**Hand-over after the visit: microprocessor-controlled prosthetic knee**

The customer makes prosthetic components and sells them by catalogue to orthopaedic workshops. Those workshops ask for a microprocessor-controlled knee for above-knee amputees who walk all day, take stairs and kneel at work. The customer expects to sell 600 a year.

What it must do:
- Carry a wearer of 136 kg, and pass the structural tests of ISO 10328 for that weight.
- Resist a bending moment of 185 N m at the knee when the wearer sits down or takes stairs.
- Bend from straight to 125 degrees, and follow level walking up to 5 km/h.
- Run 60 hours on a charge.
- With a flat battery or a fault, still let the wearer stand and walk home safely.
- Withstand rain and a fall into water, IP67, and a night in a car at -20 °C.

Limits:
- 1,350 g without the stand.
- No more than 310 mm from its lower end to the top of the socket adapter, 85 mm wide and 115 mm deep, so that trousers fit over it.

It must fit what the workshops have:
- Above: a male four-sided pyramid, 16 mm across its wide end, for receivers with four M8 set screws and up to 7 degrees of tilt.
- Below: a 30 mm pylon tube.
- Charging: 5 V through a 3.5 mm plug.

Workshops want to change the battery without taking the rest apart. They also show the knee upright on the counter, so a small stand comes with each one.

The works cost should stay near 1,500 euros, tooling included.

The maker mills, turns, grinds, cuts and folds sheet, welds, prints, moulds plastics and rubber, and assembles electronics. It buys castings, forgings, extrusions, stampings, springs, heat treatment and coatings. It has no room for laminating carbon fibre.

---

**What 185 N m and 60 hours decide**

A motor that holds 185 N m at 1 rad/s works at 185 W. A battery that fits a calf holds about 9 Wh, so it would last three minutes. The wearer's own thigh must therefore swing the leg, and the knee only brakes. A pack of 3.7 V and 2.4 Ah holds 8.9 Wh, which over 60 hours allows 148 mW. That has to do for sensors, a controller and a small valve motor.

**A cylinder behind the knee**

A rotary vane on the knee axis is the compact alternative. At 160 bar, a single vane 36 mm wide on a 16 mm hub needs a radius of 27 mm. That pushes the pyramid upward, and the vane must seal along straight edges and corners. A piston needs only round seals, so I choose a cylinder.

The bore is 32 mm and the rod 14 mm, which leaves 650 mm². At 160 bar this gives 10.4 kN. The upper pivot lies 18 mm behind and 14 mm above the knee axis, and the lower pivot 186 mm from the upper. The lever is 17.1 mm at the straight knee, 22.8 at 45 degrees and nearly nothing at 125. One crank can't keep its lever over that range, so kneeling ends on a rubber pad and then on metal. The stroke is 37 mm.

With a rod on one side only, each stroke would displace 154 mm² × 37 mm = 5.7 ml. A tail rod of the same diameter cancels that. Only the oil's growth with heat remains: 36 ml × 0.00065 per K × 125 K = 2.9 ml, from -25 to 100 °C. A spring-loaded piston in the tail rod's 12 mm bore takes it up in 26 mm of travel.

The tail rod passes the height of the lower pivot, so no single pin can cross there. Two 15 mm shoulder screws enter the lower cap from the sides. Each sees 5.2 kN × 6.1 mm = 32 N m.

**One valve, safe without power**

A valve block beside the cylinder would need oil passages and room, but only about 6 mm is free between cylinder and frame. The valve therefore turns inside the piston. Its two opposed lobes cover opposed ports, so the pressure on them cancels. The gearmotor sits in the hollow rod.

At rest the valve damps flexion and leaves extension free. A wound spring brings it there from either side, which is the answer to a flat battery. The spring asks up to 27 N mm and friction about 5, or 10 from standstill, against the motor's rated 44. Without power the spring has at least 20 N mm to overcome that friction. The friction is an estimate. Two valves could set flexion and extension independently; one rotor can't, but it saves a second motor.

I take 400 degrees a second for a brisk swing. At a lever of 22.8 mm the piston then moves at 159 mm/s and displaces 6.2 l/min. Four check valves in the piston's floor refill the lower chamber. One relief valve limits flexion to 160 bar and a second one extension, as a controller's error could otherwise burst the damper. The second is 7.5 mm long, and the piston's roof only 5 mm thick. A thicker roof would lengthen cylinder and shank, for the piston has less than 2 mm free at either end of its stroke. So this valve hangs 2.5 mm into the rotor's hollow, where the wound spring lies, and clears the turning lobes by 0.5 mm. The roof has no shoulders under its three valves, so in extension each press fit must bear 16 MPa × 12.6 mm² = 201 N. That is to be tested, for a valve that slips could jam the rotor.

A light spring under the piston returns the shank with 68 N at the straight knee: 68 N × 17.1 mm = 1.2 N m. Seal drag, about 45 N, takes two thirds of that.

**Pivots that may get wet**

All pivots run in PTFE-lined bushes without grease. At 10.4 kN the pressure is 87 MPa on the upper pin's two bushes (8 × 7.5 mm), 39 MPa at the lower pivot (15 × 9 mm) and 46 MPa on the 12 mm knee shaft (9.4 mm in each of its two bushes). Shaft and pins are hardened 420 stainless steel. Only the knee's bushes have bronze backs; the other four have steel ones, which may rust and must be replaced or proved in water.

**The shank as one casting**

Carbon would be lighter, but the maker can't laminate it. Milling the frame from solid would start from a billet of nearly 4 kg. A die-casting die is hard to pay back on 600 a year. An investment casting in A356 from a wax die suits the cost aim. It is ordered in T6; its seats, threads and cable ways are milled. Its 10 mm floor carries the pylon's moment to the walls.

The thigh link is milled from 7075, because it holds several precise bores and is small. The pyramid is a separate piece of hardened 420. Its M12 × 1 stud is drawn down by a nut, and two pins set its flanks square to the knee axis, so no thread decides its angle.

**Knowing when the wearer stands on it**

The tube clamp and the load sensor are one piece of 7075, with four strain gauges round its 35 mm neck. This saves a bought load cell. The frame's skirt stays 0.6 mm clear of it, so that the whole load passes the neck.

A magnet in the knee shaft gives the knee angle. Inertial sensors on thigh and shank give the motion.

**Water, heat and covers**

The main board lies along the front, away from the cylinder, on a folded aluminium plate. A rib of the front cover squeezes a foam gasket on that plate by 0.5 mm. Leads enter through grommets, and electronics outside this room are potted or sealed.

The battery hangs on the rear cover, behind a sheet that keeps the damper and its heat off. Two screws release it. The oil's temperature is read in the upper cap: the controller warns at 60 °C, and at 75 °C holds the rest setting.

The covers are PC-ABS. The knee pad and side caps are TPU, and one side cap fits both sides. At this volume small moulds pay, while turned, milled and laser-cut pieces need jigs at most.

**A lead that follows the piston**

The valve motor rides with the rod. A lead coiled round the rod would take the stroke by twisting. Instead it leaves through a bent steel conduit, 3 mm across, and hangs in one flat loop beside the cylinder. The loop rolls, so the lead only bends. I estimate its least radius at 16 mm, or 8.9 diameters, where the lead allows 7.5.

**Bought parts**

The gearmotor, bushes, seals, check and relief valves, gauges, battery, connectors and screws are bought.

**Assembly and service**

1. Build the damper, hold the accumulator's piston 10 mm off its stop, and fill under vacuum.
2. Press the bushes into the frame, and bolt the sensor clamp under its floor.
3. Lower the damper in from above, and screw in the two pivot screws.
4. Hang the thigh link on its shaft, and pin the damper's eye.
5. Fit plate, boards and leads; bend the knee fully to see that the loop rolls free.
6. Close the front cover, then the rear one with battery and charge socket.

**Check against the brief**

- Wearer of 136 kg, ISO 10328: missed so far, and then to be tested. The tightest place is the clamp. With a neck of 33 mm I estimate a fatigue margin of only about 1.2. At 35 mm, less the four screw holes, the section modulus is 3,420 mm³ instead of 2,690, which gives 1.2 × 3,420 / 2,690 = 1.5. At the lug's corners the margin is only about 1.0. The pinch screw therefore gets no more than 7 N m. As a break would drop the wearer, the lug must be thickened until a strength calculation gives a safe margin; that costs weight.
- 185 N m: met from about 3 to 80 degrees. Missed at the straight knee, with 10.4 kN × 17.1 mm = 178 N m, and missed beyond 80 degrees, with 154 at 90 and almost nothing at 125. The flexion relief valve must not open below 195 bar: 650 mm² × 19.5 MPa = 12.7 kN, or 217 N m at the straight knee and 188 at 90 degrees. That is under 2% to spare, so its setting must lie higher by its tolerance, and pins, bushes, cylinder and frame must be recalculated for the highest pressure at which it may open. Is less acceptable beyond 90 degrees?
- 125 degrees: to be tested with the workshops' receivers. The knee itself reaches its stop there, but close above the pyramid's seat the damper's eye then comes within about 20 mm of the pyramid's axis. A wide or tilted receiver may end the flexion sooner; then the pyramid must be raised, for which the height limit leaves 35 mm. Whether the frame's tie bar, which is the stop, bears a kneeling wearer isn't shown and must be calculated.
- 5 km/h: to be tested, with the valve's friction and the refilling of the chamber.
- 60 hours: to be tested against 148 mW, after a power budget that counts the motor's current for holding the valve against its spring.
- Safe without power: provided by the valve spring; to be tested.
- IP67 and -20 °C: to be tested. The accumulator covers the oil down to -25 °C.
- 1,350 g: missed. The pieces add up to an estimated 1,488 g, and the cast frame is the heaviest. Its walls must lose these 138 g and whatever lug and damper gain; where they can, under the higher oil pressure, has to be worked out.
- Size: met, with 275 mm high (limit 310), 74 mm over the side caps (85) and about 100 mm deep (115).
- Pyramid, 30 mm tube, 5 V plug: met in their sizes, with 16 mm across the pyramid's wide end, a 30 mm bore and a socket for the 3.5 mm plug. The hood is cut away for 7 degrees of tilt, which is to be tried with the same receivers.
- Battery change: met, with two screws and two couplers; the battery is held by foam tape, which is renewed with it.
- Stand: met; a turned disc with a 30 mm stub goes into the clamp.
- Works cost: not costed. Pieces, assembly and tooling must be added up against the 1,500 euros before release. The wax-die casting, the combined clamp and sensor, the shared side cap and the bought valves serve it.

Two lives also remain to be proved: that of the rolling lead, and that of the assist spring, whose estimated margin in full kneeling strokes is only about 1.1.

For the customer: the model below doesn't yet have the thicker lug, the higher setting of the flexion relief valve and the lighter frame. These three hold up its release, and so do the open costing, calculations and tests.

design.py (build123d, millimetres) builds the pieces and their assembly, and ends with product, the parts list, where each made piece names the folder of its shop programs. Its other words: bodies: what moves as one, the first standing still; joins: how the copies of a body hold; joints: a tree, each at 0 in the pose drawn; holds_by: the pair that keeps a setting, or hand, or load; stops: copies that meet at the end of a range; loops: pins that close a linkage; springs: their two ends; cables: drawn only; order: each copy with the way it comes from, and how far; show: about six seconds of the product at work; window: a spring in windows of both bodies; carries: the load of its use; yearly: how many are made in a year; spec: the ratings, loads, sizes and flows of such a product; drives: what moves each axis. Part 1 of 3:

FILE: design.py
"""Single-axis prosthetic knee with a microprocessor-controlled hydraulic damper. The front is -y, the knee axis lies along x."""

import functools
import math

from build123d import *


# Axes
STAND_D, STAND_T = 70, 3
HEIGHT = 275
TOP_Z = STAND_T + HEIGHT
KNEE_Z = 240
FLEXION = 125
CRANK_Y, CRANK_Z = 18, 14  # the damper's upper pivot, from the knee axis; dead centre lies just past full flexion
PIVOT_Y, PIVOT_Z = 7, 68  # the damper's lower pivot
DAMPER_L = math.hypot(CRANK_Y - PIVOT_Y, KNEE_Z + CRANK_Z - PIVOT_Z)
LEAN = math.degrees(math.asin((CRANK_Y - PIVOT_Y) / DAMPER_L))
STROKE = DAMPER_L - math.hypot(PIVOT_Y, KNEE_Z - PIVOT_Z) + math.hypot(CRANK_Y, CRANK_Z)
LEAD_IN = 0.4
PITCH = {2: 0.4, 2.5: 0.45, 3: 0.5, 4: 0.7, 5: 0.8}  # ISO 261 coarse threads
FINE = 0.75  # pitch of the fine threads

# The shin's sections: z, nose y, ridge x and y, shoulder x and y, hollow of the flank, seam x and y
SHIN = [(15, -23.5, 7, -22.7, 11.5, -20.5, 0, 14, -18), (38, -28, 11, -26.7, 17.5, -21.9, 0, 20, -18), (60, -31.3, 13.5, -29.8, 21, -22, 0.2, 23, -17.5),
        (85, -35, 15, -33.4, 24.3, -22, 0.6, 26, -16), (120, -38.5, 15, -37, 27.7, -19.5, 1.2, 29.2, -12), (155, -41.3, 15.5, -39.8, 30, -17, 1.4, 31, -5.5),
        (190, -44.5, 17, -43, 30.6, -22, 0.6, 31.4, 1.5), (215, -47, 21, -45, 31, -29, 0, 31.7, 5.5), (240, -47, 23, -44.5, 31.1, -32, 0, 31.8, 7),
        (260, -44.5, 23, -42, 30.9, -32, 0, 31.6, 7)]
# The calf's sections behind the seam: z, belly x and y, crease x and y, step at the crease, corner x and y, back y
CALF = [(15, 25.5, -6, 20, 9, 0.6, 13.5, 22, 23), (36, 28.5, -4, 23.5, 13, 1, 17, 26, 27.5), (52, 29, -3, 25, 21, 1.3, 21.5, 41, 42.5), (85, 31, 1, 27.5, 27, 1.3, 24, 47, 48.5),
        (120, 33, 5, 30.5, 29, 1.3, 27, 50.5, 52), (134, 33.2, 6, 31.2, 27, 1.3, 27.5, 51, 52.5), (152, 32.3, 3, 32.2, 13, 1.3, 28, 51, 52.5), (172, 31.5, -0.5, 31.6, 1, 1.1, 28, 51, 52.5),
        (200, 31.6, 4.5, 31.6, 5.5, 0.8, 28, 51, 52.5), (232, 31.8, 7.7, 31.8, 8.5, 0.6, 28, 51, 52.5)]
HOLLOW_OF_KNEE = [(11, 230), (10.5, 198), (26, 177), (62, 134)]  # y, z: the calf's top falls away to clear the socket
HOLLOW_R = 30
SEAM_GAP = 0.3
HEM = [(-60, 18), (62, 26.5)]  # y, z: the shell's lower edge

# Its inner walls run nearly straight from the lower pivot to the knee, for the damper's pull would bend a bowed wall
ROOM = [(56, 19.9, 18.4, 36.5), (85, 22.3, 21.6, 43), (120, 24.4, 24.2, 47), (148, 24.6, 24.4, 47.5), (170, 23.8, 23.6, 47.5), (196, 21, 20.8, 47.5), (232, 20, 19, 47.5)]  # z, wall x, corner x and y
FLOOR_Z0, FLOOR_Z1 = 46, ROOM[0][0]  # the floor carries the pylon's moment to the walls
SKIRT_BORE, SKIRT_GAP = 41.2, 26  # clear of the clamp, so that all load passes the sensor
CORING_Y, CORING_L, CORING_R = 31, 17, 1  # a pocket behind the skirt's room cores out the foot of the calf; its floor slopes at 45 degrees, and drains
FORK_X, FORK_Y, CHEEK_X, EAR_X, EAR_R = 19, -27.5, 28, 32, 17
BEAM_Z0, BRIDGE_Z0, BRIDGE_Z1, BRIDGE_Y0, BRIDGE_Y1 = 229, 232, 248.5, -40, -28.5  # the extension stop
BRIDGE_X, BEAM_Y, ACCESS_D = 20, -24, 5.5  # the beam's corner is cut back between these; the way to the shaft's set screw
PLATE_Y = -20  # seats of the board plate
CHEEK = [(BEAM_Y, BEAM_Z0), (PLATE_Y, BEAM_Z0 + BEAM_Y - PLATE_Y), (PLATE_Y, 190), (-13, 150), (-12.5, 105)]  # y, z: its front edge sweeps into the seam without a notch
CHEEK_R = 100
CHEEK_TAPER = [(CHEEK_X, 200), (27.1, 140), (25.7, CHEEK[-1][1])]  # x, z: its outer face stays inside the front cover
TIE_X, TIE_Z0, TIE_Z1, TIE_Y = 20.4, 208, 217, -12.7  # the tie bar, whose back is the flexion stop
TIE_FRONT = [(CHEEK_X - 1, -23), (23, -30)]  # x, y: the bar is deep, to bear the wearer's weight when kneeling
STOP_OFFSET, CUSHION_W, CUSHION_H, CUSHION_T, REBATE_R = 12, 35, 4, 3, 3  # the flexion pad and its face, ahead of the knee axis
HATCH_X = 17.5
BACK_BAR_Y0, BACK_BAR_Y1, BACK_BAR_Z0, BACK_BAR_Z1 = 36, 44, 140, 150
POST_Y0, POST_Y1, POST_W, POST_Z = 28, 34, 10, 66
TONGUE_W = 12
BOSS_X, BOSS_Y, BOSS_Z, FACET_D = 18.6, -6, 79.5, 23.6  # inner bosses of the lower pivot
RECESS_D, RECESS_X, CATCH_D, CATCH_W = 29, 29.3, 29.8, 1.4  # under the side caps
WAY_W, WAY_X, WAY_Y, WAY_Z = 3, 26, -7, 230  # cable way down each cheek
WINDOW_W, WINDOW_L, WINDOW_Z = 6, 12, 195  # it ends in a window that passes plug and grommet, away from the loaded edge
SEAT_D = 40
SKIN = 0.7  # machining stock on the casting

# Covers
WALL = 2.2
SHUT_OFF = math.tan(math.radians(3))  # the least slope of an edge on which the mould's halves shut
SHELL_TOP_Y, SHELL_TOP_Z = -30, 254
SHELL_TOP = [(y, SHELL_TOP_Z + (y - SHELL_TOP_Y) * SHUT_OFF) for y in (20, HEM[0][0])]  # y, z: the top edge rises toward the ear
HEM_CORNER, HEM_R = (-19, 20.9), 8  # y, z: the seam sweeps forward into the hem
NOTCH_R = EAR_R + 0.3
PEG_SLOT = 2  # half the width of the slot that passes the side cap's peg, at its end
PAD_Z0, PAD_Z1, PAD_W0, PAD_W1, PAD_R0, PAD_R1, PAD_PROUD, PAD_SUNK = 192, 252, 31, 45, 5, 2, 1.5, 0.7
PAD_BORDER, PAD_STEP = 2.5, 0.4
PAD_PEGS = [(11, -42, 210), (16, -42.5, 246)]  # x to each side, y of the seat behind the cover, z
BARB_D, BARB_L, PEG_BOSS_D = 3.8, 1.8, 5.6
COVER_SCREWS = [(-10, KNEE_Z), (10, KNEE_Z)]  # x, z: under the knee pad
SHIN_SCREWS = [(0, 72)]  # x, z: from behind, through the board plate
BACK_SCREWS = [(POST_Y1, 61.5), (BACK_BAR_Y1, 144)]  # y, z
LIP_Y, LIP_Z = BACK_BAR_Y0 + 2, 161  # the rear cover's upper lip ends in a land, which touches nothing and takes the gate
WELL_D, WELL_BOSS_D, WELL_FLOOR = 6.2, 9, 2  # sunk seats of the covers' screws
DRY_W, DRY_Z0, DRY_Z1, DRY_R, RIB = 35, 91.5, 204.5, 4, 1.4  # the rib round the dry room, on its middle line
GASKET_W, GASKET_T, GASKET_SQUEEZE = 3.4, 1.5, 0.5
PORT_Z, PORT_Y, PORT_D, PORT_HOLE = 76.5, 42, 13, 8.2
SCOOP_W, SCOOP_X, SCOOP_Y = 9, 10.5, 3  # room for a fingertip under the port cap's flap
FLAP_W, FLAP_X, FLAP_Y, FLAP_T = 7, 8, 4.3, 1.2
TETHER_D, TETHER_BARB, TETHER_HOLE, TETHER_Z, TETHER_TRAVEL = 1.6, 2.6, 1.9, 8.2, 10  # the cap's tail slides in the cover
CAP = [(0, 16, 6, 24), (2.5, 15.9, 5.9, 23.8), (5, 13.2, 3.5, 23)]  # height, radius, radius of the tip, reach of the tip: a rim, and a bevel round the flat face
CAP_DISH_D, CAP_DISH = 18, 0.4
CAP_ROOM_D, CAP_ROOM_H, CAP_RING_H, CAP_BARB = 26.2, 3, 2.5, 0.35
PEG_Y, PEG_D, PEG_L = -21, 3, 7.5
HOOD_PLAN = [(21.5, -42.5), (29, -31), (25, 2)]
HOOD_NOSE = -45
HOOD = [(15, 0), (18, 1), (20.2, 3), (21.5, 8.5)]  # height over the knee axis, inset
HOOD_ROOM = [(14, 1.6), (17.4, 2.6), (19.4, 5)]
DISH_D, DISH_Z, DISH_WALL, TILT = 56, 20.2, 1.9, 7  # the hood falls away under a receiver that is tilted by 7 degrees
HOOD_SCREWS = [(-12, -35), (12, -35)]
HOOD_BOSS_D, HOOD_BOSS_Z, HOOD_SCREW_Z = 4.8, 12.5, 11

# Thigh link, about the knee axis
LINK_X, LINK_TOP, NOSE_Y, NOSE_Z, NOSE_TOP, DRUM_R, LUG_R, NOSE_R, TOE_R, TOE_REACH, THROAT_R = 18, 21.5, -39.5, 9, 18, 24, 7.5, 4, 3, 35.5, 4.2
RAMP_Y, RUN_OUT_R, RUN_OUT_Y = -24, 5, 3  # the top is cut down round the pyramid's seat, for the hood
SLOT_X, SLOT_Y, SLOT_Y_UP, SLOT_STEP_Z, SLOT_R = 9.5, 7.5, 10, 5.5, 4
STOP_ANGLE = FLEXION - 180  # the way that the flexion stop's face looks
KIDNEY_R, KIDNEY_W, KIDNEY_DEPTH, KIDNEY_FROM, KIDNEY_TO = 17.3, 9, 13, 172, 218
WASHER_D, WASHER_T, WASHER_SUNK = 22, 1.5, 0.6
WEB_T, WEB_BORE, NUT_ROOM_D = 6, 13, 18  # the pyramid's shank passes this web, and a nut draws it down from below
STUD_D, STUD_PITCH, STUD_L, STUD_RELIEF, SHANK_L, SHANK_PLAY = 12, 1, 14.5, 1.5, 5, 0.03
NUT_D, NUT_H, NUT_SLOT_W, NUT_SLOT_DEPTH = 17.5, 9, 3, 2.5
DOWEL_D, DOWEL_L, DOWEL_X, DOWEL_PROUD, DOWEL_HOLE = 3, 10, 11.5, 2.5, 2.8  # two pins along the knee axis set the pyramid's flanks square to it
BUFFER_W, BUFFER_L, BUFFER_T, BUFFER_Y = 18, 9, 2, -33.5

# Pyramid: the four-sided prosthetic adapter, for a receiver with four M8 set screws
PYRAMID_W, PYRAMID_H, PYRAMID_FLANK, PYRAMID_CORNERS, PYRAMID_NECK, ROOT_R = 16, 11.5, 14, 20.6, 13.2, 2.5
DOME_D, DOME_R, DOME_RIM = 34, 25, 1

# Shafts and pins
SHAFT_D, SHAFT_X, SHAFT_FLAT, SHAFT_FLAT_W, SHAFT_PLAY = 12, 28.5, 5.4, 6, 0.02
MAGNET_D, MAGNET_T, MAGNET_ROOM_D, MAGNET_ROOM_H, GLUE = 6, 2.5, 9, 2, 0.1  # the room round the magnet keeps the steel off its poles
PIN_D, PIN_PLAY, PIN_GROOVE, PIN_GROOVE_W = 8, 0.02, 0.4, 4
SHAFT_SCREW, SHAFT_SCREW_L, SHAFT_SCREW_Y, PIN_SCREW, PIN_SCREW_L, PIN_SCREW_X = 5, 12, -18, 4, 5, 14.3
PIN_SPOT_D, PIN_SPOT_Y = 5, 27  # the spot face from which that screw's hole starts, on the toe's slope
PIVOT_D, PIVOT_THREAD, PIVOT_PITCH, PIVOT_RELIEF, PIVOT_TIP_X, PIVOT_SHOULDER_X, PIVOT_END_X = 15, 10, 1, 1.2, 8, 16.4, 29
KEY, KEY_DEPTH, KEY_PILOT, KEY_PILOT_DEPTH = 8, 6, 8.2, 7.5  # the pivot pin's hexagon socket
BUSH_WALL, KNEE_BUSH_L, EYE_BUSH_L, EYE_FLANGE, PIVOT_BUSH_L, PIVOT_FLANGE, END_PLAY = 1, 10, 7.5, 15, 9, 23, 0.1
KNEE_SEAT, EYE_SEAT, PIVOT_SEAT = (d + 2 * BUSH_WALL for d in (SHAFT_D, PIN_D, PIVOT_D))

# Damper, along its axis from the lower pivot
BORE, CYLINDER_D, CYLINDER_Z0, CYLINDER_Z1, FIT, PRESS = 32, 37, 12.5, 120.5, 0.05, 0.05
CAP_THREAD, CAP_THREAD_L, CAP_RELIEF, CAP_IN, CAP_RING_Z = 34, 5.5, 1, 11.5, 2
MOUTH_THREAD, MOUTH_CORE, MOUTH_CONE = 5.8, 6.1, 7.9  # the seals pass the thread with room, and enter the bore on a cone
BORE_Z0, BORE_Z1 = CYLINDER_Z0 + CAP_IN, CYLINDER_Z1 - CAP_IN
ROD_D, ROD_PLAY, SEAL_OD, SEAL_H, SEAL_GROOVE, SEAL_LAND, SEAL_GAP, GUIDE_OD, GUIDE_L, WIPER_OD, WIPER_H, VENT_D = 14, 0.05, 22, 5, 5.5, 1.5, 0.2, 16, 4, 18, 2, 1.2  # the chrome brings both rods to 14 f7
GLAND_L = GUIDE_L + SEAL_GROOVE + SEAL_LAND + WIPER_H
CORD, GROOVE_DEPTH, GROOVE_W = 1.5, 1.2, 2.1  # O-rings of 1.5 mm, squeezed 20%
FILL_R, FILL_HOLE, FILL_TAP, FILL_WASHER_T, PROBE_D, PROBE_L, SPANNER_D, SPANNER_DEPTH = 13.4, 1.2, 5, 0.8, 2, 6, 2.5, 2
SPIGOT_D, GLAND_Z, TAIL_BORE, TRUNNION_Y, TRUNNION_Z, DRIVER_D = 24.6, 43.3, 18.4, 12, 9.5, 7.5  # the lower gland stands inside the assist spring
TRUNNION_X, DRIVER_Z = FORK_X - END_PLAY - BUSH_WALL, SHIN_SCREWS[0][1] - PIVOT_Z
HOUSING_D, HOUSING_L, MOTOR_SEAT, ROD_SEAT, HOUSING_RELIEF = 17, 26, 15, 19, 1.2
WIRE_ROOM_D, WIRE_ROOM_TOP = 8, 10.5  # behind the motor, for its solder joints and their potting
EYE_R, EYE_WAIST, EYE_WAIST_R, EYE_WAIST_Z = 7, 5.5, 5, -9  # the waist clears the receiver at full flexion
EYE_X = SLOT_X - END_PLAY - BUSH_WALL
EYE_FOOT = math.sqrt(EYE_WAIST_R ** 2 - (EYE_WAIST + EYE_WAIST_R - HOUSING_D / 2) ** 2) - EYE_WAIST_Z
OUTLET_Z, OUTLET_ANGLE, OUTLET_SKEW, OUTLET_SLOPE, OUTLET_DEPTH = -15, 138, 5, 40, 8.5  # the motor's lead leaves that room toward the left rear, under the sweep of the link's toe
OUTLET_SPOT_D, OUTLET_SPOT_DEPTH, OUTLET_LEAD_IN = 4.2, 1.5, 0.3  # the spot face from which the outlet is drilled
CONDUIT_D, CONDUIT_BORE, CONDUIT_SEAT = 3, 2.5, 6  # a tube is bonded into the outlet, and carries the lead over the upper cap and down beside the cylinder
CONDUIT_RUN, CONDUIT_R, CONDUIT_DROP, CONDUIT_SPLAY = 14, 15, 39, 2  # its long leg splays as the frame widens
CONDUIT_BEND = 90 - OUTLET_SLOPE - CONDUIT_SPLAY
SLEEVE_L, SLEEVE_PROUD = 4.5, 1  # it lines the conduit's mouth
STRAP_W, STRAP_T, STRAP_Z, STRAP_ANGLE = 2.5, 1, 104, -15  # the cable tie that holds the thermistor's lead to the cylinder, and where that lead lies
# Piston, from its underside
PISTON_D, PISTON_H, PISTON_SEAT, PISTON_STEP, PISTON_FLOOR, PISTON_ROOF, PISTON_THREAD, PISTON_RELIEF, CHAMBER_D, PILOT_PLAY = 30.5, 25.5, 2, 7, 9, 20.5, 27, 1.2, 24, 0.01
LAND_D, LAND_Z0, LAND_Z1, GLIDE_T, GLIDE_GROOVE_W = 31.7, 12.6, 16.9, 1.2, 2.2
GLIDE_Z = (LAND_Z0 + LAND_Z1) / 2
ROD_TOP, ROD_THREAD_L, ROD_BORE, ROD_BORE_Z, SPINDLE_BORE, TAIL_ROD_L, TAIL_ROD_BORE = 85.5, 7.5, 10.2, 45.5, 5.5, 52.5, 12
BEVEL, BEVEL_L, NOSE_L, PLUG_SPIGOT, PLUG_BORE, PLUG_FLOOR = 20, 3, 2.5, 4, 10, 1.2  # the tail's bevel leads it into the U-cup
PISTON_Z = DAMPER_L - ROD_SEAT - ROD_TOP
# At rest the valve damps flexion with about 75 N m at 1 rad/s and leaves extension free. Turned forward it frees flexion too; turned back it damps extension as well, and at last locks both ways
VALVE_OPEN, VALVE_SHUT, VALVE_LANDING = 35, -30, -7
PORT_BORE, FLEXION_PORT, EXTENSION_PORT = 2, (-5.5, 11.3), (-40.5, 18.2)  # angle and height of each pair of opposed ports
CHECK_D, CHECK_L, CHECK_R, CHECK_ANGLE, CHECK_HOLE, RELIEF_L, RELIEF_ANGLE, FEED_D, FEED_R = 4, 5, 9.3, 135, 3, 7.5, 45, 1.5, 4.2
FLOOR_CHECK_ANGLES = (CHECK_ANGLE, 90)  # two opposed pairs in the floor, through which the accumulator's pressure keeps the lower chamber full in a fast swing
ROOF_RELIEF_ANGLE = 90 + (VALVE_OPEN + VALVE_SHUT) / 2  # the relief valve for extension hangs from the roof into the valve spring's room, midway between the lobes' furthest places
VANE_W, VANE_GAP, COLLAR_D, JOURNAL_D, JOURNAL_Z, FOOT_D, FOOT_Z = 14, 0.6, 7, 3, 27, 4, 6
LOBE_PLAY, JOURNAL_PLAY, FOOT_PLAY, COLLAR_PLAY = 0.02, 0.04, 0.3, 0.1  # the lobes are lapped to their room; the foot only runs free
# Grooves in the chamber's wall open the ports by degrees. The lobes over them are plain and concentric, so that the pressure cannot turn the valve
METER_W, METER_D = 0.4, 10  # their width, and the round of their ends
FLEXION_FROM, FLEXION_SWEEP, FLEXION_OFFSET, FLEXION_R = -75, 53, 1.5, 8.45  # an eccentric one, 0.24 deep under the lobe's edge at rest
EXTENSION_GROOVE, EXTENSION_DEPTH = -46, 0.65  # and a crescent
WELL_R, WELL_Z, COIL_SEAT_D, COIL_Z, ARBOR_D, SHIM_D, SHIM_T = 10.2, 14.7, 8.4, 15.5, 6.2, 8, VANE_GAP - COLLAR_PLAY  # the room of the valve spring
COIL_D, COIL_WIRE, COIL_PITCH, COIL_TURNS, COIL_FREE, LEG_R, LEG_BEND = 7.2, 0.6, 0.65, 5, 100, 9.6, 0.8
POST_D, POST_L, VALVE_POST_R, VALVE_POST_Z, ROD_POST_R, ROD_POST_Z = 2, 8, 5.9, 12, 8.4, 15.1  # the spring's legs pinch one post on the valve and one on the rod
HOME_PIN_L, HOME_PIN_R, HOME_PIN_DEPTH = 12, 9.8, 3.3  # the stop at the lock, from which the encoder counts
HOME_PIN_ANGLE = VALVE_SHUT - math.degrees(math.asin((VANE_W + POST_D) / 2 / HOME_PIN_R))
STEM_GLAND_D, STEM_GLAND_H = 4.7, 1.4  # the O-ring stands in the roof, squeezed 13%, and rubs on the thin stem with about 2 N mm, 7 at break-out
BLADE_T, BLADE_L, SPINDLE_D = 1.5, 4, 5
MOTOR_D, MOTOR_L, MOTOR_SHAFT_D, MOTOR_SHAFT_L, MOTOR_BEARING_L = 10, 43, 3, 7, 4
MOTOR_Z = ROD_TOP + ROD_SEAT - MOTOR_SEAT - MOTOR_L
SPINDLE_L = MOTOR_Z - MOTOR_SHAFT_L + BLADE_L - JOURNAL_Z - 0.5
FLOAT_H, FLOAT_SPIGOT_D, FLOAT_SPIGOT_L, FLOAT_COLD, FLOAT_HOT = 5, 7.3, 2.5, 10, 16  # this travel takes up 36 ml of oil from -25 to 100 C
FLOAT_Z = -FLOAT_COLD - FLOAT_H
SETTER, SETTER_DEPTH, SETTER_HOLE = 3, 4, 3.4  # for the M3 rod that holds the accumulator's piston at its place while the damper is filled
FLOAT_SPRING_OD, FLOAT_SPRING_WIRE, FLOAT_SPRING_COILS, FLOAT_SPRING_FREE = 9.6, 1, 14, 60
FLOAT_SPRING_Z = PLUG_FLOOR - NOSE_L - TAIL_ROD_L
SPRING_OD, SPRING_WIRE, SPRING_COILS, SPRING_FREE = 30, 2.2, 6.25, 98
SPRING_L = PISTON_Z + PISTON_SEAT - BORE_Z0

# Tube clamp and load sensor, from the knee's lower end
TUBE_D, TUBE_BORE, TUBE_DEPTH = 30, 26, 27  # socket for a 30 mm pylon tube, H8
STUB_L = TUBE_DEPTH - 0.5  # the stand's stub ends short of the socket's floor, so that the clamp rests on the disc alone
CLAMP_D, CLAMP_TAPER, CLAMP_STEP = 40, 2, 0.6  # below the lug it steps in, and tapers
CLAMP_LUG_W, CLAMP_LUG_Y, CLAMP_LUG_Z0, CLAMP_LUG_Z1, CLAMP_LUG_R = 22, 28, 5, 17, 3
CLAMP_ROOT_R = 1.5  # where the lug's top meets the sleeve
PINCH_Y, PINCH_Z, PINCH_SEAT_X, PINCH_SEAT_D = 22, 11, 6, 9
SLIT_W, SLIT_Z, SLIT_END_D = 1.5, 21.5, 7  # the slit ends in a round hole
SENSOR_D, NECK_D, NECK_Z0, NECK_Z1, NECK_R, PILOT_D, PILOT_H, BOLT_PITCH, BOLT_ROOM_D, BOLT_L = 39.6, 35, 31, 41, 2, 6, 2, 14, 9, 16
SENSOR_TOP, BOLT_SEAT_Z = FLOOR_Z0 - STAND_T, FLOOR_Z1 - STAND_T - BOLT_L
GAUGE_W, GAUGE_H, GAUGE_T, GAUGE_Z = 7, 6, 0.4, 36

# Boards and battery
PLATE_T, STANDOFF_D, STANDOFF_L = 1.5, 4.2, 5
GROMMET_W, GROMMET_L, GROMMET_LIP, GROMMET_T = 5.5, 12, 1.2, 1.5  # a plug passes each slot
PLATE = [(6, 48), (6, 67), (18, 79), (20, 92), (20, 192), (27, 199), (27, 207.5)]  # x, z
FOLD_X, FOLD_H, FOLD_L, FOLD_Z = 20.3, 7, 60, 140  # the plate's folded edges keep it flat against the gasket
MEMBRANE_D, MEMBRANE_T, MEMBRANE_HOLE, MEMBRANE_Z = 9, 0.4, 4, 130  # lets the beeper's sound out of the dry room
LEAD_D, LEAD_GRIP, PROBE_LEAD_D = 1.8, 1.5, 1  # the leads, the bore of the rubber that seals and holds them, and the thermistor's lead
CLIP_W, CLIP_L, CLIP_T, CLIP_X, CLIP_Z = 5, 8, 0.8, 17.4, 175  # holds the motor's lead to the back of the plate
ANCHOR_Z = 155  # a clip inside the plate's left fold is the fixed end of that lead's rolling loop, 95 along the lead from the sleeve
LOOP_FOOT = (-20.5, 4, 130)  # the loop's lowest point at the straight knee, between cylinder and frame
CROSSING_R, CROSSING_CLIP_X = 7, 7  # from there the lead crosses the plate to the right
ANCHOR_X, ANCHOR_Y, CROSSING_Z = -FOLD_X - PLATE_T, PLATE_Y + PLATE_T + CLIP_W / 2, ANCHOR_Z + CLIP_L / 2 + CROSSING_R
PLATE_SCREWS = [(0, 52), (-23.5, 203.5), (23.5, 203.5)]
BOARD_W, BOARD_L, BOARD_T, BOARD_Z, BOARD_R = 32, 76, 1.2, 148, 1
BOARD_Y = PLATE_Y - STANDOFF_L
BOARD_SCREWS = [(x, y) for x in (-12.5, 12.5) for y in (-27.5, 27.5)]
SOCKETS = {"thigh": (-11.4, 1, 4), "angle": (-1.9, 1, 4), "motor": (9.5, 1, 7), "charge": (-10, -1, 2), "gauges": (-0.5, -1, 6), "battery": (10, -1, 3)}  # x, end of the board, ways
SOCKET_Y, SOCKET_H, SOCKET_L, PLUG_L, SOCKET_PITCH, GROMMET_Y = 35, 4.25, 4, 3, 1.25, 47.5  # JST GH
SMALL_BOARD_T, ANGLE_BOARD_D, ANGLE_BOARD_W, ANGLE_SCREW_R, SPACER_L = 1, 25.6, 15, 10.3, 2
THIGH_BOARD_D, THIGH_SCREW_R = 17, 3.7
BATTERY_W, BATTERY_L, BATTERY_T, BATTERY_Y, BATTERY_Z, BATTERY_LEAN, TAPE_W, TAPE_L, TAPE_T = 34, 52, 12, 23.3, 47.5, 5.3, 22, 40, 1
BATTERY_RIBS = (-10, -5, 0, 5, 10)
GUARD_T, GUARD_Z, GUARD_TAB, GUARD_L, SHELF_W, SHELF_L, SHELF_NECK = 0.8, 138, 11, 51.8, 14, 9, 4  # a sheet keeps the damper and its heat off the battery
GUARD_SCREWS = [(-10, 145), (10, 145)]  # x, z
COUPLER_W, COUPLER_T, COUPLER_L, COUPLER_X, COUPLER_Y, COUPLER_Z, COUPLER_RIBS = 7, 6, 20, 12.2, 37, 72, (-1.8, 1.8)
VIBRATOR_D, VIBRATOR_T = 10, 2.7

DAMPER = Location((0, PIVOT_Y, PIVOT_Z), (-LEAN, 0, 0))
KNEE = Location((0, 0, KNEE_Z))
BATTERY = Location((0, PIVOT_Y, PIVOT_Z), (-BATTERY_LEAN, 0, 0)) * Pos(0, BATTERY_Y, BATTERY_Z)
SIDES = (1, -1)
FROM_ZERO = (Align.CENTER, Align.CENTER, Align.MIN)
TO_ZERO = (Align.CENTER, Align.CENTER, Align.MAX)


def sideways(side, x, y, z):
    """A place on the right (1) or left (-1), x from the middle, whose z points outward."""
    return Plane((side * x, y, z), (0, 1, 0), (side, 0, 0)).location


def forward(x, y, z):
    return Plane((x, y, z), (1, 0, 0), (0, -1, 0)).location


def backward(x, y, z):
    return Plane((x, y, z), (1, 0, 0), (0, 1, 0)).location


def downward(x, y, z):
    return Location((x, y, z), (180, 0, 0))


def polar(r, angle, z):
    return Rot(0, 0, angle) * Pos(r, 0, z)


def block(x0, x1, y0, y1, z0, z1):
    return Solid.make_box(x1 - x0, y1 - y0, z1 - z0, Plane((x0, y0, z0)))


def half_section(*points):
    """The half section of a round piece about z, through (diameter, z) or (diameter, z, chamfer)."""
    with BuildSketch(Plane.XZ) as section:
        Polygon(*[(p[0] / 2, p[1]) for p in points], align=None)
        for d, z, size in (p for p in points if len(p) > 2):
            chamfer(section.vertices().sort_by_distance((d / 2, z, 0))[0], size)
    return section.sketch


def groove(d0, d1, z0, z1):
    return half_section((d0, z0), (d1, z0), (d1, z1), (d0, z1))


def round_body(*points):
    return Solid.revolve(half_section(*points).face(), 360, Axis.Z)


def tapped(d, depth, drilled=None, pitch=None):
    """A blind thread down from z = 0, and its core hole."""
    pitch = pitch or PITCH[d]
    drilled = drilled or depth + 3 * pitch
    return round_body((0, 0), (d, 0), (d, -depth), (d - pitch, -depth), (d - pitch, -drilled), (0, -drilled))


def reamed(d, depth, through=False):
    """A seat down from z = 0, with its lead-in at each mouth."""
    end = [(d, LEAD_IN - depth), (d + 2 * LEAD_IN, -depth)] if through else [(d, -depth)]
    return round_body((0, 0), (d + 2 * LEAD_IN, 0), (d, -LEAD_IN), *end, (0, -depth))


def drafted(d, length, angle):
    """A boss or pin down from z = 0, d across there, that grows by the angle."""
    return round_body((0, 0), (d, 0), (d + 2 * length * math.tan(math.radians(angle)), -length), (0, -length))


def between(rows, z):
    """The row at height z, on smooth curves through the given rows that never overshoot them."""
    rates = [[(v - u) / (b[0] - a[0]) for u, v in zip(a, b)] for a, b in zip(rows, rows[1:])]
    slopes = [rates[0], *([2 * p * q / (p + q) if p * q > 0 else 0 for p, q in zip(a, b)] for a, b in zip(rates, rates[1:])), rates[-1]]
    k = max([0] + [i for i, row in enumerate(rows[:-1]) if row[0] <= z])
    h = rows[k + 1][0] - rows[k][0]
    t = (z - rows[k][0]) / h
    return [(1 + 2 * t) * (1 - t) ** 2 * a + t * (1 - t) ** 2 * h * p + t * t * (3 - 2 * t) * b + t * t * (t - 1) * h * q for a, b, p, q in zip(rows[k], rows[k + 1], slopes[k], slopes[k + 1])]


def levels(rows, count):
    return [rows[0][0] + (rows[-1][0] - rows[0][0]) * k / (count - 1) for k in range(count)]


def flip(points):
    return [Vector(-p.X, p.Y, p.Z) for p in reversed(points)]


def inset(corners, by):
    """An open polygon that runs counter-clockwise, moved inward."""
    ways = [(b - a).normalized() for a, b in zip(corners, corners[1:])]
    normals = [Vector(-w.Y, w.X) for w in ways]
    return [p + (m + n) * (by / (1 + m.dot(n))) for p, m, n in zip(corners, normals[:1] + normals, normals + normals[-1:])]


def flowing(corners, ease=0.36):
    """A smooth curve that hugs an open polygon and rounds its corners."""
    poles = [corners[0]]
    for a, b, c in zip(corners, corners[1:], corners[2:]):
        poles += [b + (a - b) * ease, b, b + (c - b) * ease]
    spans = len(poles) - 2
    return Edge.make_bspline([*poles, corners[-1]], [0] * 3 + list(range(spans + 1)) + [spans] * 3, 3)


def arch(middle, half, wall, end_y):
    """A closed section: a flowing front through middle and the mirrored half, set in by wall and cut off at end_y."""
    corners = inset([*flip(half), middle, *half], wall)
    way = corners[-1] - corners[-2]
    corners[-1] += way * ((end_y - corners[-1].Y) / way.Y)
    corners[0] = flip(corners)[0]
    return Wire([flowing(corners), Edge.make_line(corners[-1], corners[0])])


@functools.cache
def shin_body(wall=0.0, past=0.0):
    """The front of the shank up to the seam, set in by wall, and carried past the seam."""
    sections = []
    for z in levels(SHIN, 17):
        _, nose, ridge_x, ridge_y, shoulder_x, shoulder_y, hollow, seam_x, seam_y = between(SHIN, z)
        ridge, shoulder = Vector(ridge_x, ridge_y, z), Vector(shoulder_x, shoulder_y, z)
        flank = (ridge + shoulder) / 2 + Vector(-0.8, 0.6) * hollow
        sections.append(arch(Vector(0, nose, z), [ridge, flank, shoulder, Vector(seam_x, seam_y, z)], wall, seam_y + past))
    return Solid.make_loft(sections)


@functools.cache
def calf_body():
    """The shank behind the seam, with the crease of its side panels and the hollow of the knee."""
    sections = []
    for z in levels(CALF, 32):
        _, belly_x, belly_y, crease_x, crease_y, step, corner_x, corner_y, back = between(CALF, z)
        seam_x, seam_y = between(SHIN, z)[-2:]
        side = [Vector(seam_x, seam_y + SEAM_GAP, z), Vector(belly_x, belly_y, z), Vector(crease_x, crease_y, z)]
        band = [side[-1] + Vector(-step, 1.2 * step), Vector(corner_x, corner_y, z)]
        sections.append(Wire([Edge.make_bezier(*side), Edge.make_line(side[-1], band[0]), flowing([*band, Vector(0, back, z), *flip(band)], 0.4),
                              Edge.make_line(flip(band)[-1], flip(side)[0]), Edge.make_bezier(*flip(side)), Edge.make_line(flip(side)[-1], side[0])]))
    with BuildPart() as calf:
        add(Solid.make_loft(sections))
        with BuildSketch(Plane.YZ):
            with BuildLine():
                FilletPolyline(*HOLLOW_OF_KNEE, radius=HOLLOW_R)
                Polyline(HOLLOW_OF_KNEE[-1], HEM[1], HEM[0], (HEM[0][0], HOLLOW_OF_KNEE[0][1]), HOLLOW_OF_KNEE[0])
            make_face()
        extrude(amount=2 * EAR_X, both=True, mode=Mode.INTERSECT)
    return calf.part


@functools.cache
def damper_room(grow=0.0):
    """The inside of the frame, which opens toward the front."""
    sections = []
    for z in levels(ROOM, 14):
        _, wall_x, corner_x, corner_y = between(ROOM, z)
        half = [Vector(-corner_x, corner_y, z), Vector(-wall_x, 12, z), Vector(-wall_x - 0.3, -30, z)]
        sections.append(arch(Vector(0, corner_y + 1, z), half, -grow, -30))
    return Solid.make_loft(sections)


def coring_profile():
    with BuildSketch(Plane.YZ) as profile:
        with Locations((CORING_Y, FLOOR_Z0 - SKIN)):
            Polygon((0, 0), (-CORING_L, 0), (-CORING_L, -CORING_L), align=None)
        fillet(profile.vertices().sort_by(Axis.X)[-1], CORING_R)
    return profile.sketch


@functools.cache
def frame_casting():
    """The frame as cast, with stock on the faces that are milled."""
    fork = FORK_X - SKIN
    with BuildPart() as frame:
        add(calf_body())
        with BuildPart():  # the cheeks run on under the front cover
            with BuildSketch(Plane.YZ):
                with BuildLine():
                    RadiusArc(*CHEEK[:2], PLATE_Y - BEAM_Y)
                    FilletPolyline(*CHEEK[1:], radius=CHEEK_R)
                    Polyline(CHEEK[-1], (9, CHEEK[-1][1]), (9, BEAM_Z0 + 1), (BEAM_Y, BEAM_Z0 + 1), CHEEK[0])
                make_face()
            extrude(amount=CHEEK_X, both=True)
            with BuildSketch(Plane.XZ):
                half = [(CHEEK_X, KNEE_Z), *CHEEK_TAPER]
                Polygon(*reversed(half), *[(-x, z) for x, z in half], align=None)
            extrude(amount=EAR_X, both=True, mode=Mode.INTERSECT)
        with BuildPart(mode=Mode.SUBTRACT):  # the room, less the bosses of the lower pivot and the bar across the calf
            add(damper_room())
            add([block(BOSS_X, EAR_X, BOSS_Y, 60, 0, BOSS_Z), block(-EAR_X, -BOSS_X, BOSS_Y, 60, 0, BOSS_Z)], mode=Mode.SUBTRACT)
            add([block(-HATCH_X, HATCH_X, 0, 60, FLOOR_Z1, KNEE_Z), block(-TIE_X, TIE_X, -30, 60, TIE_Z0, KNEE_Z)])
            add(block(-EAR_X, EAR_X, BACK_BAR_Y0, 60, BACK_BAR_Z0, BACK_BAR_Z1), mode=Mode.SUBTRACT)
            add(block(-HATCH_X, HATCH_X, BACK_BAR_Y1, 60, BACK_BAR_Z0, BACK_BAR_Z1))
        with BuildSketch(Plane.XY.offset(BEAM_Z0)):  # a beam from each ear to the bridge
            Polygon((fork, BRIDGE_Y0), (BRIDGE_X, BRIDGE_Y0), (CHEEK_X, BEAM_Y), (CHEEK_X, 0), (fork, 0), align=None)
            mirror(about=Plane.YZ)
        extrude(amount=BRIDGE_Z1 + SKIN - BEAM_Z0)
        add(block(-fork, fork, BRIDGE_Y0, BRIDGE_Y1, BRIDGE_Z0, BRIDGE_Z1 + SKIN))
        for side in SIDES:
            with BuildSketch(Plane.YZ.offset(side * fork)):  # the ear
                with Locations((0, KNEE_Z)):
                    Circle(EAR_R)
                    Rectangle(HOLLOW_OF_KNEE[0][0] - 2, EAR_R, align=(Align.MIN, Align.MAX))
            extrude(amount=side * (EAR_X - fork))
        with BuildSketch(Plane.XY.offset(TIE_Z0)):
            half = [(TIE_FRONT[0][0], TIE_Y + SKIN), *TIE_FRONT]
            Polygon(*reversed(half), *[(-x, y) for x, y in half], align=None)
        extrude(amount=TIE_Z1 - TIE_Z0)
        add(block(-POST_W / 2, POST_W / 2, POST_Y0, POST_Y1, FLOOR_Z1, POST_Z))
        Cylinder(SKIRT_BORE / 2, FLOOR_Z0 - SKIN, align=FROM_ZERO, mode=Mode.SUBTRACT)  # the skirt hides the load sensor
        extrude(coring_profile(), amount=SKIRT_GAP / 2, both=True, mode=Mode.SUBTRACT)
        add(block(-SKIRT_GAP / 2, SKIRT_GAP / 2, -30, -SEAT_D / 4, 0, FLOOR_Z0 - SKIN), mode=Mode.SUBTRACT)
        add(block(-TONGUE_W / 2, TONGUE_W / 2, PLATE_Y, PLATE_Y + 5, FLOOR_Z0, FLOOR_Z1))
    return frame.part


def make_frame():
    with BuildPart() as frame:
        add(frame_casting())
        add(block(-FORK_X, FORK_X, FORK_Y, EAR_R, KNEE_Z - EAR_R - 1, TOP_Z), mode=Mode.SUBTRACT)
        for y, z in ((TIE_Y, TIE_Z0 - REBATE_R), (-STOP_OFFSET - CUSHION_T, TIE_Z1 - CUSHION_H)):  # the flexion stop, and the rebate for its pad
            with BuildSketch(Plane.XZ.offset(-y)):
                with Locations((0, z)):
                    RectangleRounded(2 * FORK_X, KNEE_Z - z, REBATE_R, align=(Align.CENTER, Align.MIN))
            extrude(amount=y, mode=Mode.SUBTRACT)
        for x, z in ((FORK_X, BRIDGE_Z1), (BUFFER_W / 2 + 0.5, KNEE_Z + NOSE_Z - BUFFER_T)):  # each pad is squeezed by a quarter, then the link lands on metal
            add(block(-x, x, BRIDGE_Y0, FORK_Y, z, TOP_Z), mode=Mode.SUBTRACT)
        for side in SIDES:
            with Locations(sideways(side, 0, 0, KNEE_Z)):  # seat of the bush, and the recess in which the side cap catches
                add(round_body((0, 0), (KNEE_SEAT, 0), (KNEE_SEAT, RECESS_X - LEAD_IN), (KNEE_SEAT + 2 * LEAD_IN, RECESS_X), (CATCH_D, RECESS_X), (CATCH_D, RECESS_X + CATCH_W),
                               (RECESS_D, RECESS_X + CATCH_W), (RECESS_D, EAR_X), (0, EAR_X)), mode=Mode.SUBTRACT)
            with Locations(sideways(side, CHEEK_X, PEG_Y, KNEE_Z)):
                Hole(PEG_D / 2, CHEEK_X - EAR_X + PEG_L + 1)
            with BuildSketch(Plane.YZ.offset(side * WAY_X)):
                SlotCenterPoint((WAY_Y, (WAY_Z + WINDOW_Z) / 2), (WAY_Y, WAY_Z), WAY_W)
            extrude(amount=side * (EAR_X - WAY_X), mode=Mode.SUBTRACT)
            with BuildSketch(Plane.YZ):
                with Locations((WAY_Y, WINDOW_Z)):
                    SlotOverall(WINDOW_L, WINDOW_W, rotation=90)
            extrude(amount=side * EAR_X, mode=Mode.SUBTRACT)
            with Locations(sideways(side, 0, PIVOT_Y, PIVOT_Z)):  # the lower pivot: thrust face and seat of the bush
                add(round_body((0, 0), (FACET_D, 0), (FACET_D, FORK_X), (PIVOT_SEAT + 2 * LEAD_IN, FORK_X), (PIVOT_SEAT, FORK_X + LEAD_IN), (PIVOT_SEAT, EAR_X), (0, EAR_X)), mode=Mode.SUBTRACT)
        with Locations(*[sideways(1, RECESS_X, side * ANGLE_SCREW_R, KNEE_Z) for side in SIDES]):
            add(tapped(2, 6), mode=Mode.SUBTRACT)
        with Locations(*[forward(x, BRIDGE_Y0, z) for x, z in COVER_SCREWS]):
            add(tapped(3, 7.5), mode=Mode.SUBTRACT)
        with Locations(*[forward(x, PLATE_Y, z) for x, z in PLATE_SCREWS]):
            add(tapped(3, 5.5), mode=Mode.SUBTRACT)
        with Locations(*[backward(0, y, z) for y, z in BACK_SCREWS], *[backward(x, BACK_BAR_Y1, z) for x, z in GUARD_SCREWS]):
            Hole(3 / 2, BACK_BAR_Y1 - BACK_BAR_Y0)
        with Locations(forward(0, BRIDGE_Y0, KNEE_Z)):
            Hole(ACCESS_D / 2, BRIDGE_Y1 - BRIDGE_Y0)
        with Locations(downward(0, 0, FLOOR_Z0)):  # seat of the load sensor
            Cylinder(SEAT_D / 2, SKIN, align=FROM_ZERO, mode=Mode.SUBTRACT)
            add(reamed(PILOT_D, FLOOR_Z1 - FLOOR_Z0), mode=Mode.SUBTRACT)
            with GridLocations(BOLT_PITCH, BOLT_PITCH, 2, 2):
                Hole(5 / 2, FLOOR_Z1 - FLOOR_Z0)
    return frame.part


def pad_outline(grow=0.0):
    with BuildSketch(Plane.XZ.offset(35)) as outline:
        Polygon((-PAD_W0 / 2, PAD_Z0), (PAD_W0 / 2, PAD_Z0), (PAD_W1 / 2, PAD_Z1), (-PAD_W1 / 2, PAD_Z1), align=None)
        fillet(outline.vertices().group_by(Axis.Y)[0], PAD_R0)
        fillet(outline.vertices().group_by(Axis.Y)[-1], PAD_R1)
        if grow:
            offset(amount=grow)
    return outline.sketch


def peg_places():
    return [backward(side * x, y, z) for x, y, z in PAD_PEGS for side in SIDES]


def dry_outline(grow, y):
    with BuildSketch(Plane.XZ.offset(-y)) as outline:
        with Locations((0, (DRY_Z0 + DRY_Z1) / 2)):
            RectangleRounded(DRY_W + 2 * grow, DRY_Z1 - DRY_Z0 + 2 * grow, DRY_R + grow)
    return outline.sketch


def shin_profile():
    """The front cover from the side: its hem, its top, and the notch round the ear and the cap's peg."""
    with BuildSketch(Plane.YZ) as profile:
        Polygon(HEM[0], HEM_CORNER, *SHELL_TOP, align=None)
        fillet(profile.vertices().sort_by_distance(Vector(HEM_CORNER))[0], HEM_R)
        with Locations((0, KNEE_Z)):
            Circle(NOTCH_R, mode=Mode.SUBTRACT)
            for y, half in ((-NOTCH_R * SHUT_OFF, NOTCH_R), (PEG_Y - PEG_SLOT, PEG_SLOT)):  # notch and slot widen toward the seam
                mouth = half + (EAR_R - y) * SHUT_OFF
                Polygon((y, -half), (EAR_R, -mouth), (EAR_R, mouth), (y, half), align=None, mode=Mode.SUBTRACT)
    return profile.sketch


def screw_well():
    """The sunk seat of an M3 cover screw, for a boss that stands on z = 0."""
    return round_body((0, -1), (3.4, -1), (3.4, WELL_FLOOR), (WELL_D, WELL_FLOOR), (WELL_D + 0.6, 15), (0, 15))

@functools.cache
def make_front_cover():
    rib_y = PLATE_Y - PLATE_T - GASKET_T + GASKET_SQUEEZE
    with BuildPart() as inside:  # the rib that seals the dry room, and the screw bosses
        loft([dry_outline(RIB / 2, rib_y), dry_outline(RIB / 2 + 0.25, rib_y - 25)])
        loft([dry_outline(-RIB / 2, rib_y), dry_outline(-RIB / 2 - 0.25, rib_y - 25)], mode=Mode.SUBTRACT)
        with Locations(*[backward(x, BRIDGE_Y0, z) for x, z in COVER_SCREWS]):
            add(drafted(WELL_BOSS_D, 10, 1))
        with Locations(*[backward(x, PLATE_Y - PLATE_T, z) for x, z in SHIN_SCREWS]):
            add(drafted(5.8, 15, 1))
            add(drafted(2.4, 9.4, -0.6), mode=Mode.SUBTRACT)
        with Locations(*peg_places()):
            add(drafted(PEG_BOSS_D, 10, 1))
        add(shin_body(WALL / 2), mode=Mode.INTERSECT)
    with BuildPart() as recess:
        extrude(pad_outline(0.15), amount=20)
        add(Pos(0, PAD_SUNK, 0) * shin_body(), mode=Mode.SUBTRACT)
    with BuildPart() as cover:
        add(shin_body())
        extrude(shin_profile(), amount=2 * EAR_X, both=True, mode=Mode.INTERSECT)
        add(shin_body(WALL, 1), mode=Mode.SUBTRACT)
        add(inside.part)
        add(recess.part, mode=Mode.SUBTRACT)
        with Locations(*[forward(x, BRIDGE_Y0, z) for x, z in COVER_SCREWS]):
            add(screw_well(), mode=Mode.SUBTRACT)
        with Locations(*peg_places()):
            Hole(PEG_D / 2, 10)
    return cover.part


def make_knee_pad():
    """A raised field inside a border; four barbed pegs hold it over the cover's screws."""
    with BuildPart() as field:
        extrude(pad_outline(-PAD_BORDER), amount=20)
        add(Pos(0, -PAD_PROUD, 0) * shin_body(), mode=Mode.INTERSECT)
    with BuildPart() as pad:
        extrude(pad_outline(), amount=20)
        add(Pos(0, PAD_STEP - PAD_PROUD, 0) * shin_body(), mode=Mode.INTERSECT)
        fillet(pad.faces().filter_by(GeomType.BSPLINE).edges(), 1)
        add(field.part)
        add(Pos(0, PAD_SUNK, 0) * shin_body(), mode=Mode.SUBTRACT)
        with BuildPart():
            with Locations(*peg_places()):
                add(round_body((0, -10), (PEG_D - 0.1, -10), (PEG_D - 0.1, 0), (BARB_D, 0), (BARB_D, 0.4), (PEG_D - 0.6, BARB_L), (0, BARB_L)))
            add(shin_body(), mode=Mode.INTERSECT)
    return pad.part


def make_rear_cover():
    """The hatch over the battery, with the charge port."""
    port = backward(0, PORT_Y, PORT_Z)
    with BuildPart() as inside:
        with Locations(*[forward(0, y, z) for y, z in BACK_SCREWS]):
            add(drafted(WELL_BOSS_D, 15, 1))
        with Locations(forward(0, PORT_Y - WELL_FLOOR, PORT_Z)):
            add(drafted(PORT_D + 3.4, 15, 1))
            with Locations((0, -TETHER_Z)):
                add(drafted(TETHER_HOLE + 2 * RIB, 15, 1))
        with BuildSketch(Plane(port).offset(SCOOP_Y - WELL_FLOOR)):
            SlotCenterPoint((SCOOP_X / 2, 0), (SCOOP_X, 0), SCOOP_W + 2 * RIB)
        extrude(amount=10, taper=-1)
        for seat, places, length in ((BATTERY * forward(0, BATTERY_T + TAPE_T, 0), BATTERY_RIBS, TAPE_L),  # the battery and the couplers are taped to these ribs
                                     *((forward(side * COUPLER_X, COUPLER_Y, COUPLER_Z), COUPLER_RIBS, COUPLER_L - 4) for side in SIDES)):
            with Locations(*[seat * Pos(x, 0) for x in places]):
                add(Solid.make_loft([Wire.make_rect(RIB, length), Pos(0, 0, -12) * Wire.make_rect(RIB + 0.4, length + 4)]))
        add(Pos(0, -WALL / 2, -0.5) * calf_body(), mode=Mode.INTERSECT)
    with BuildPart() as cover:
        add(calf_body())
        add(block(SEAM_GAP - HATCH_X, HATCH_X - SEAM_GAP, POST_Y1, 60, FLOOR_Z1 + SEAM_GAP, LIP_Z), mode=Mode.INTERSECT)
        add(block(-HATCH_X, HATCH_X, 0, LIP_Y, BACK_BAR_Z0, KNEE_Z), mode=Mode.SUBTRACT)
        add(Pos(0, -WALL, -1) * calf_body(), mode=Mode.SUBTRACT)
        add(inside.part)
        with Locations(*[backward(0, y, z) for y, z in BACK_SCREWS]):
            add(screw_well(), mode=Mode.SUBTRACT)
        with Locations(port):
            add(round_body((0, -3), (PORT_HOLE, -3), (PORT_HOLE, 0), (PORT_D, 0), (PORT_D + 0.4, 10), (0, 10)), mode=Mode.SUBTRACT)
            with Locations((0, TETHER_Z, 10)):
                Hole(TETHER_HOLE / 2, 10 + WELL_FLOOR)
        with BuildSketch(Plane(port).offset(SCOOP_Y)):
            SlotCenterPoint((SCOOP_X / 2, 0), (SCOOP_X, 0), SCOOP_W)
        extrude(amount=10, taper=-3, mode=Mode.SUBTRACT)
    return cover.part


def make_port_cap():
    """A soft plug with a flap to lift it by, on a barbed tail that keeps it with the cover."""
    barb = -WELL_FLOOR - TETHER_TRAVEL
    with BuildPart() as cap:
        revolve(half_section((0, 1.5), (PORT_D + 0.4, 1.5, 0.3), (PORT_D + 0.4, FLAP_Y), (0, FLAP_Y)))
        with BuildSketch(Plane.XY.offset(FLAP_Y)):
            Circle(PORT_D / 2 - 0.5)
            SlotCenterPoint((FLAP_X / 2, 0), (FLAP_X, 0), FLAP_W)
            SlotCenterPoint((0, TETHER_Z / 2), (0, TETHER_Z), 2 * TETHER_D)
        extrude(amount=FLAP_T)
        with Locations((0, TETHER_Z)):
            add(round_body((0, barb - 2), (1, barb - 2), (TETHER_BARB, barb - 0.4), (TETHER_BARB, barb), (TETHER_D, barb), (TETHER_D, FLAP_Y), (0, FLAP_Y)))
    return cap.part


def cap_outline(height, radius, tip_r, reach):
    turn = math.acos((radius - tip_r) / reach)
    back, tip = Vector(-radius * math.cos(turn), radius * math.sin(turn)), Vector(-reach - tip_r * math.cos(turn), tip_r * math.sin(turn))
    with BuildSketch(Plane.XY.offset(height)) as outline:
        with BuildLine():
            ThreePointArc(back, (radius, 0), (back.X, -back.Y))
            Line((back.X, -back.Y), (tip.X, -tip.Y))
            ThreePointArc((tip.X, -tip.Y), (-reach - tip_r, 0), tip)
            Line(tip, back)
        make_face()
    return outline.sketch


def make_side_cap():
    ring, barb_z = RECESS_D - 0.1, RECESS_X + CATCH_W - EAR_X - 0.1
    with BuildPart() as cap:
        loft([cap_outline(*row) for row in CAP], ruled=True)
        with Locations((0, 0, CAP[-1][0])):
            Hole(CAP_DISH_D / 2, CAP_DISH)
        revolve(half_section((0, 0), (ring, 0), (ring, barb_z), (ring + 2 * CAP_BARB, barb_z), (ring + 2 * CAP_BARB, barb_z - 0.3), (ring - 0.4, -CAP_RING_H), (0, -CAP_RING_H)))
        revolve(half_section((0, -CAP_RING_H), (CAP_ROOM_D + 0.2, -CAP_RING_H), (CAP_ROOM_D, CAP_ROOM_H, 1), (0, CAP_ROOM_H)), mode=Mode.SUBTRACT)
        with Locations((WAY_Y, 0, 0)):  # a gap for the cable
            Box(WAY_W + 2, 2 * EAR_R, CAP_RING_H, align=TO_ZERO, mode=Mode.SUBTRACT)
        with Locations((PEG_Y, 0, 0)):
            add(drafted(PEG_D, PEG_L, -1))
    return cap.part


def hood_body(rows):
    return Solid.make_loft([arch(Vector(0, HOOD_NOSE, z), [Vector(x, y, z) for x, y in HOOD_PLAN], by, HOOD_PLAN[-1][1] - by / 2) for z, by in rows])


def dish(sunk=0.0):
    z, top = DISH_Z - sunk, HOOD[-1][0] + 1
    return round_body((0, z + DISH_D / 2 * math.tan(math.radians(TILT))), (DISH_D, z), (DISH_D + 8 * (top - DISH_Z), top - sunk), (DISH_D + 8 * (top - DISH_Z), 2 * top), (0, 2 * top))


def make_hood():
    with BuildPart() as hood:
        add(hood_body(HOOD))
        add(dish(), mode=Mode.SUBTRACT)
        with BuildPart(mode=Mode.SUBTRACT):
            add(hood_body(HOOD_ROOM))
            add(dish(DISH_WALL), mode=Mode.SUBTRACT)
        add(block(-LINK_X - 0.3, LINK_X + 0.3, -DOME_D / 2, DOME_D, 0, NOSE_TOP + 0.2), mode=Mode.SUBTRACT)
        Cylinder(EAR_R + 0.4, 2 * EAR_X, rotation=(0, 90, 0), mode=Mode.SUBTRACT)
        Cylinder(DOME_D / 2 + 0.2, 2 * DOME_D, mode=Mode.SUBTRACT)
        with Locations(*[downward(x, y, HOOD_BOSS_Z) for x, y in HOOD_SCREWS]):
            add(drafted(HOOD_BOSS_D, HOOD_ROOM[-1][0] - HOOD_BOSS_Z + 0.5, 1))
            add(drafted(1.8, 6.9, -0.6), mode=Mode.SUBTRACT)
    return hood.part


def link_profile():
    """The thigh link from the side: nose, drum, the flat and toe of the flexion stop, the crank, and the pyramid's seat."""
    normal, crank = Vector(1, 0).rotate(Axis.Z, STOP_ANGLE), Vector(CRANK_Y, CRANK_Z)
    outward = normal.rotate(Axis.Z, 90)
    heel, toe = normal * STOP_OFFSET - outward * math.sqrt(DRUM_R ** 2 - STOP_OFFSET ** 2), normal * STOP_OFFSET + outward * TOE_REACH
    touch = crank + (toe - crank).normalized().rotate(Axis.Z, math.degrees(math.acos(LUG_R / (toe - crank).length))) * LUG_R
    throat = Vector(-math.sqrt(DRUM_R ** 2 - NOSE_Z ** 2), NOSE_Z)
    with BuildSketch(Plane.YZ) as profile:
        with BuildLine():
            Polyline((CRANK_Y, LINK_TOP), (-DOME_D / 2 - 0.5, LINK_TOP), (RAMP_Y, NOSE_TOP), (NOSE_Y, NOSE_TOP), (NOSE_Y, NOSE_Z), throat)
            ThreePointArc(throat, (-DRUM_R, 0), heel)
            Polyline(heel, toe, touch)
            RadiusArc(touch, (CRANK_Y, LINK_TOP), -LUG_R)
        make_face()
        for corner, radius in (((RAMP_Y, NOSE_TOP), 2 * THROAT_R), ((NOSE_Y, NOSE_TOP), NOSE_R), ((NOSE_Y, NOSE_Z), 1), (throat, THROAT_R), (heel, NOSE_R), (toe, TOE_R)):
            fillet(profile.vertices().sort_by_distance(Vector(corner))[0], radius)
    return profile.sketch


def kidney():
    with BuildSketch() as pocket:
        SlotArc(Edge.make_circle(KIDNEY_R, start_angle=KIDNEY_FROM, end_angle=KIDNEY_TO), KIDNEY_W)
    return pocket.sketch


def make_thigh_link():
    with BuildPart() as link:
        extrude(link_profile(), amount=LINK_X, both=True)
        with BuildSketch(Plane.XY.offset(NOSE_TOP)):
            Rectangle(2 * LINK_X, -NOSE_Y, align=(Align.CENTER, Align.MAX))
            with Locations(*[(side * (DOME_D / 2 + RUN_OUT_R), RUN_OUT_Y / 2) for side in SIDES]):
                SlotCenterToCenter(RUN_OUT_Y, 2 * RUN_OUT_R, rotation=90)
            Circle(DOME_D / 2, mode=Mode.SUBTRACT)
        extrude(amount=LINK_TOP - NOSE_TOP, mode=Mode.SUBTRACT)
        add(block(-SLOT_X, SLOT_X, SLOT_Y_UP, 2 * DRUM_R, -DRUM_R, LINK_TOP), mode=Mode.SUBTRACT)
        with BuildSketch(Plane.XZ.offset(-SLOT_Y_UP)):  # below the pyramid's nut the slot goes deeper
            with Locations((0, SLOT_STEP_Z)):
                RectangleRounded(2 * SLOT_X, 2 * DRUM_R, SLOT_R, align=(Align.CENTER, Align.MAX))
        extrude(amount=SLOT_Y_UP - SLOT_Y, mode=Mode.SUBTRACT)
        for side in SIDES:
            extrude(Plane.YZ.offset(side * LINK_X) * kidney(), amount=KIDNEY_DEPTH, dir=(-side, 0, 0), mode=Mode.SUBTRACT)
            with Locations(sideways(side, LINK_X, 0, 0)):
                Hole(WASHER_D / 2 + FIT, WASHER_SUNK)
        with Locations(sideways(1, LINK_X - WASHER_SUNK, 0, 0)):
            add(reamed(SHAFT_D, 2 * (LINK_X - WASHER_SUNK), through=True), mode=Mode.SUBTRACT)
        with Locations(sideways(1, LINK_X, CRANK_Y, CRANK_Z)):
            add(reamed(PIN_D, 2 * LINK_X, through=True), mode=Mode.SUBTRACT)
        with Locations((0, 0, LINK_TOP)):
            add(reamed(WEB_BORE, WEB_T), mode=Mode.SUBTRACT)
            with Locations((0, 0, -WEB_T)):
                Cylinder(NUT_ROOM_D / 2, 2 * DRUM_R, align=TO_ZERO, mode=Mode.SUBTRACT)
            with GridLocations(2 * DOWEL_X, 0, 2, 1):
                Hole(DOWEL_D / 2, DOWEL_L - DOWEL_PROUD)
            with Locations(*HOOD_SCREWS):
                Hole(HOOD_BOSS_D / 2 + 0.2, LINK_TOP - HOOD_BOSS_Z)
                Hole(2.4 / 2)
        with Locations(*[(x, y, HOOD_SCREW_Z) for x, y in HOOD_SCREWS]):
            Cylinder(5 / 2, HOOD_SCREW_Z - NOSE_Z, align=TO_ZERO, mode=Mode.SUBTRACT)
        with Locations(forward(0, -DRUM_R, 0)):
            CounterBoreHole(SHAFT_SCREW / 2, ACCESS_D / 2, DRUM_R + SHAFT_SCREW_Y, DRUM_R)
        with Locations(backward(PIN_SCREW_X, CRANK_Y + PIN_D / 4, CRANK_Z)):
            Cylinder(PIN_SCREW / 2, DRUM_R, align=FROM_ZERO, mode=Mode.SUBTRACT)
        with Locations(backward(PIN_SCREW_X, PIN_SPOT_Y, CRANK_Z)):
            Cylinder(PIN_SPOT_D / 2, DRUM_R, align=FROM_ZERO, mode=Mode.SUBTRACT)
    return link.part


def pyramid_blank():
    """The turned outline: stud and shank, spherical seat, and the cone that breaks the pyramid's corners."""
    top = TOP_Z - KNEE_Z - LINK_TOP
    root, shank = top - PYRAMID_H, (WEB_BORE - SHANK_PLAY) / 2
    brow = math.sqrt(DOME_R ** 2 - (root - DOME_RIM + math.sqrt(DOME_R ** 2 - DOME_D ** 2 / 4)) ** 2)
    with BuildSketch(Plane.XZ) as outline:
        with BuildLine():
            Polyline((brow, root), (PYRAMID_NECK / 2, root), (PYRAMID_CORNERS / 2, top - 1), (PYRAMID_CORNERS / 2, top), (0, top), (0, -STUD_L), (STUD_D / 2 - 0.7, -STUD_L), (STUD_D / 2, 0.7 - STUD_L),
                     (STUD_D / 2, -SHANK_L), (shank, -SHANK_L), (shank, 0), (DOME_D / 2, 0), (DOME_D / 2, DOME_RIM))
            RadiusArc((DOME_D / 2, DOME_RIM), (brow, root), -DOME_R)
        make_face()
        fillet(outline.vertices().sort_by_distance((PYRAMID_NECK / 2, root, 0))[0], ROOT_R)
    return outline.sketch
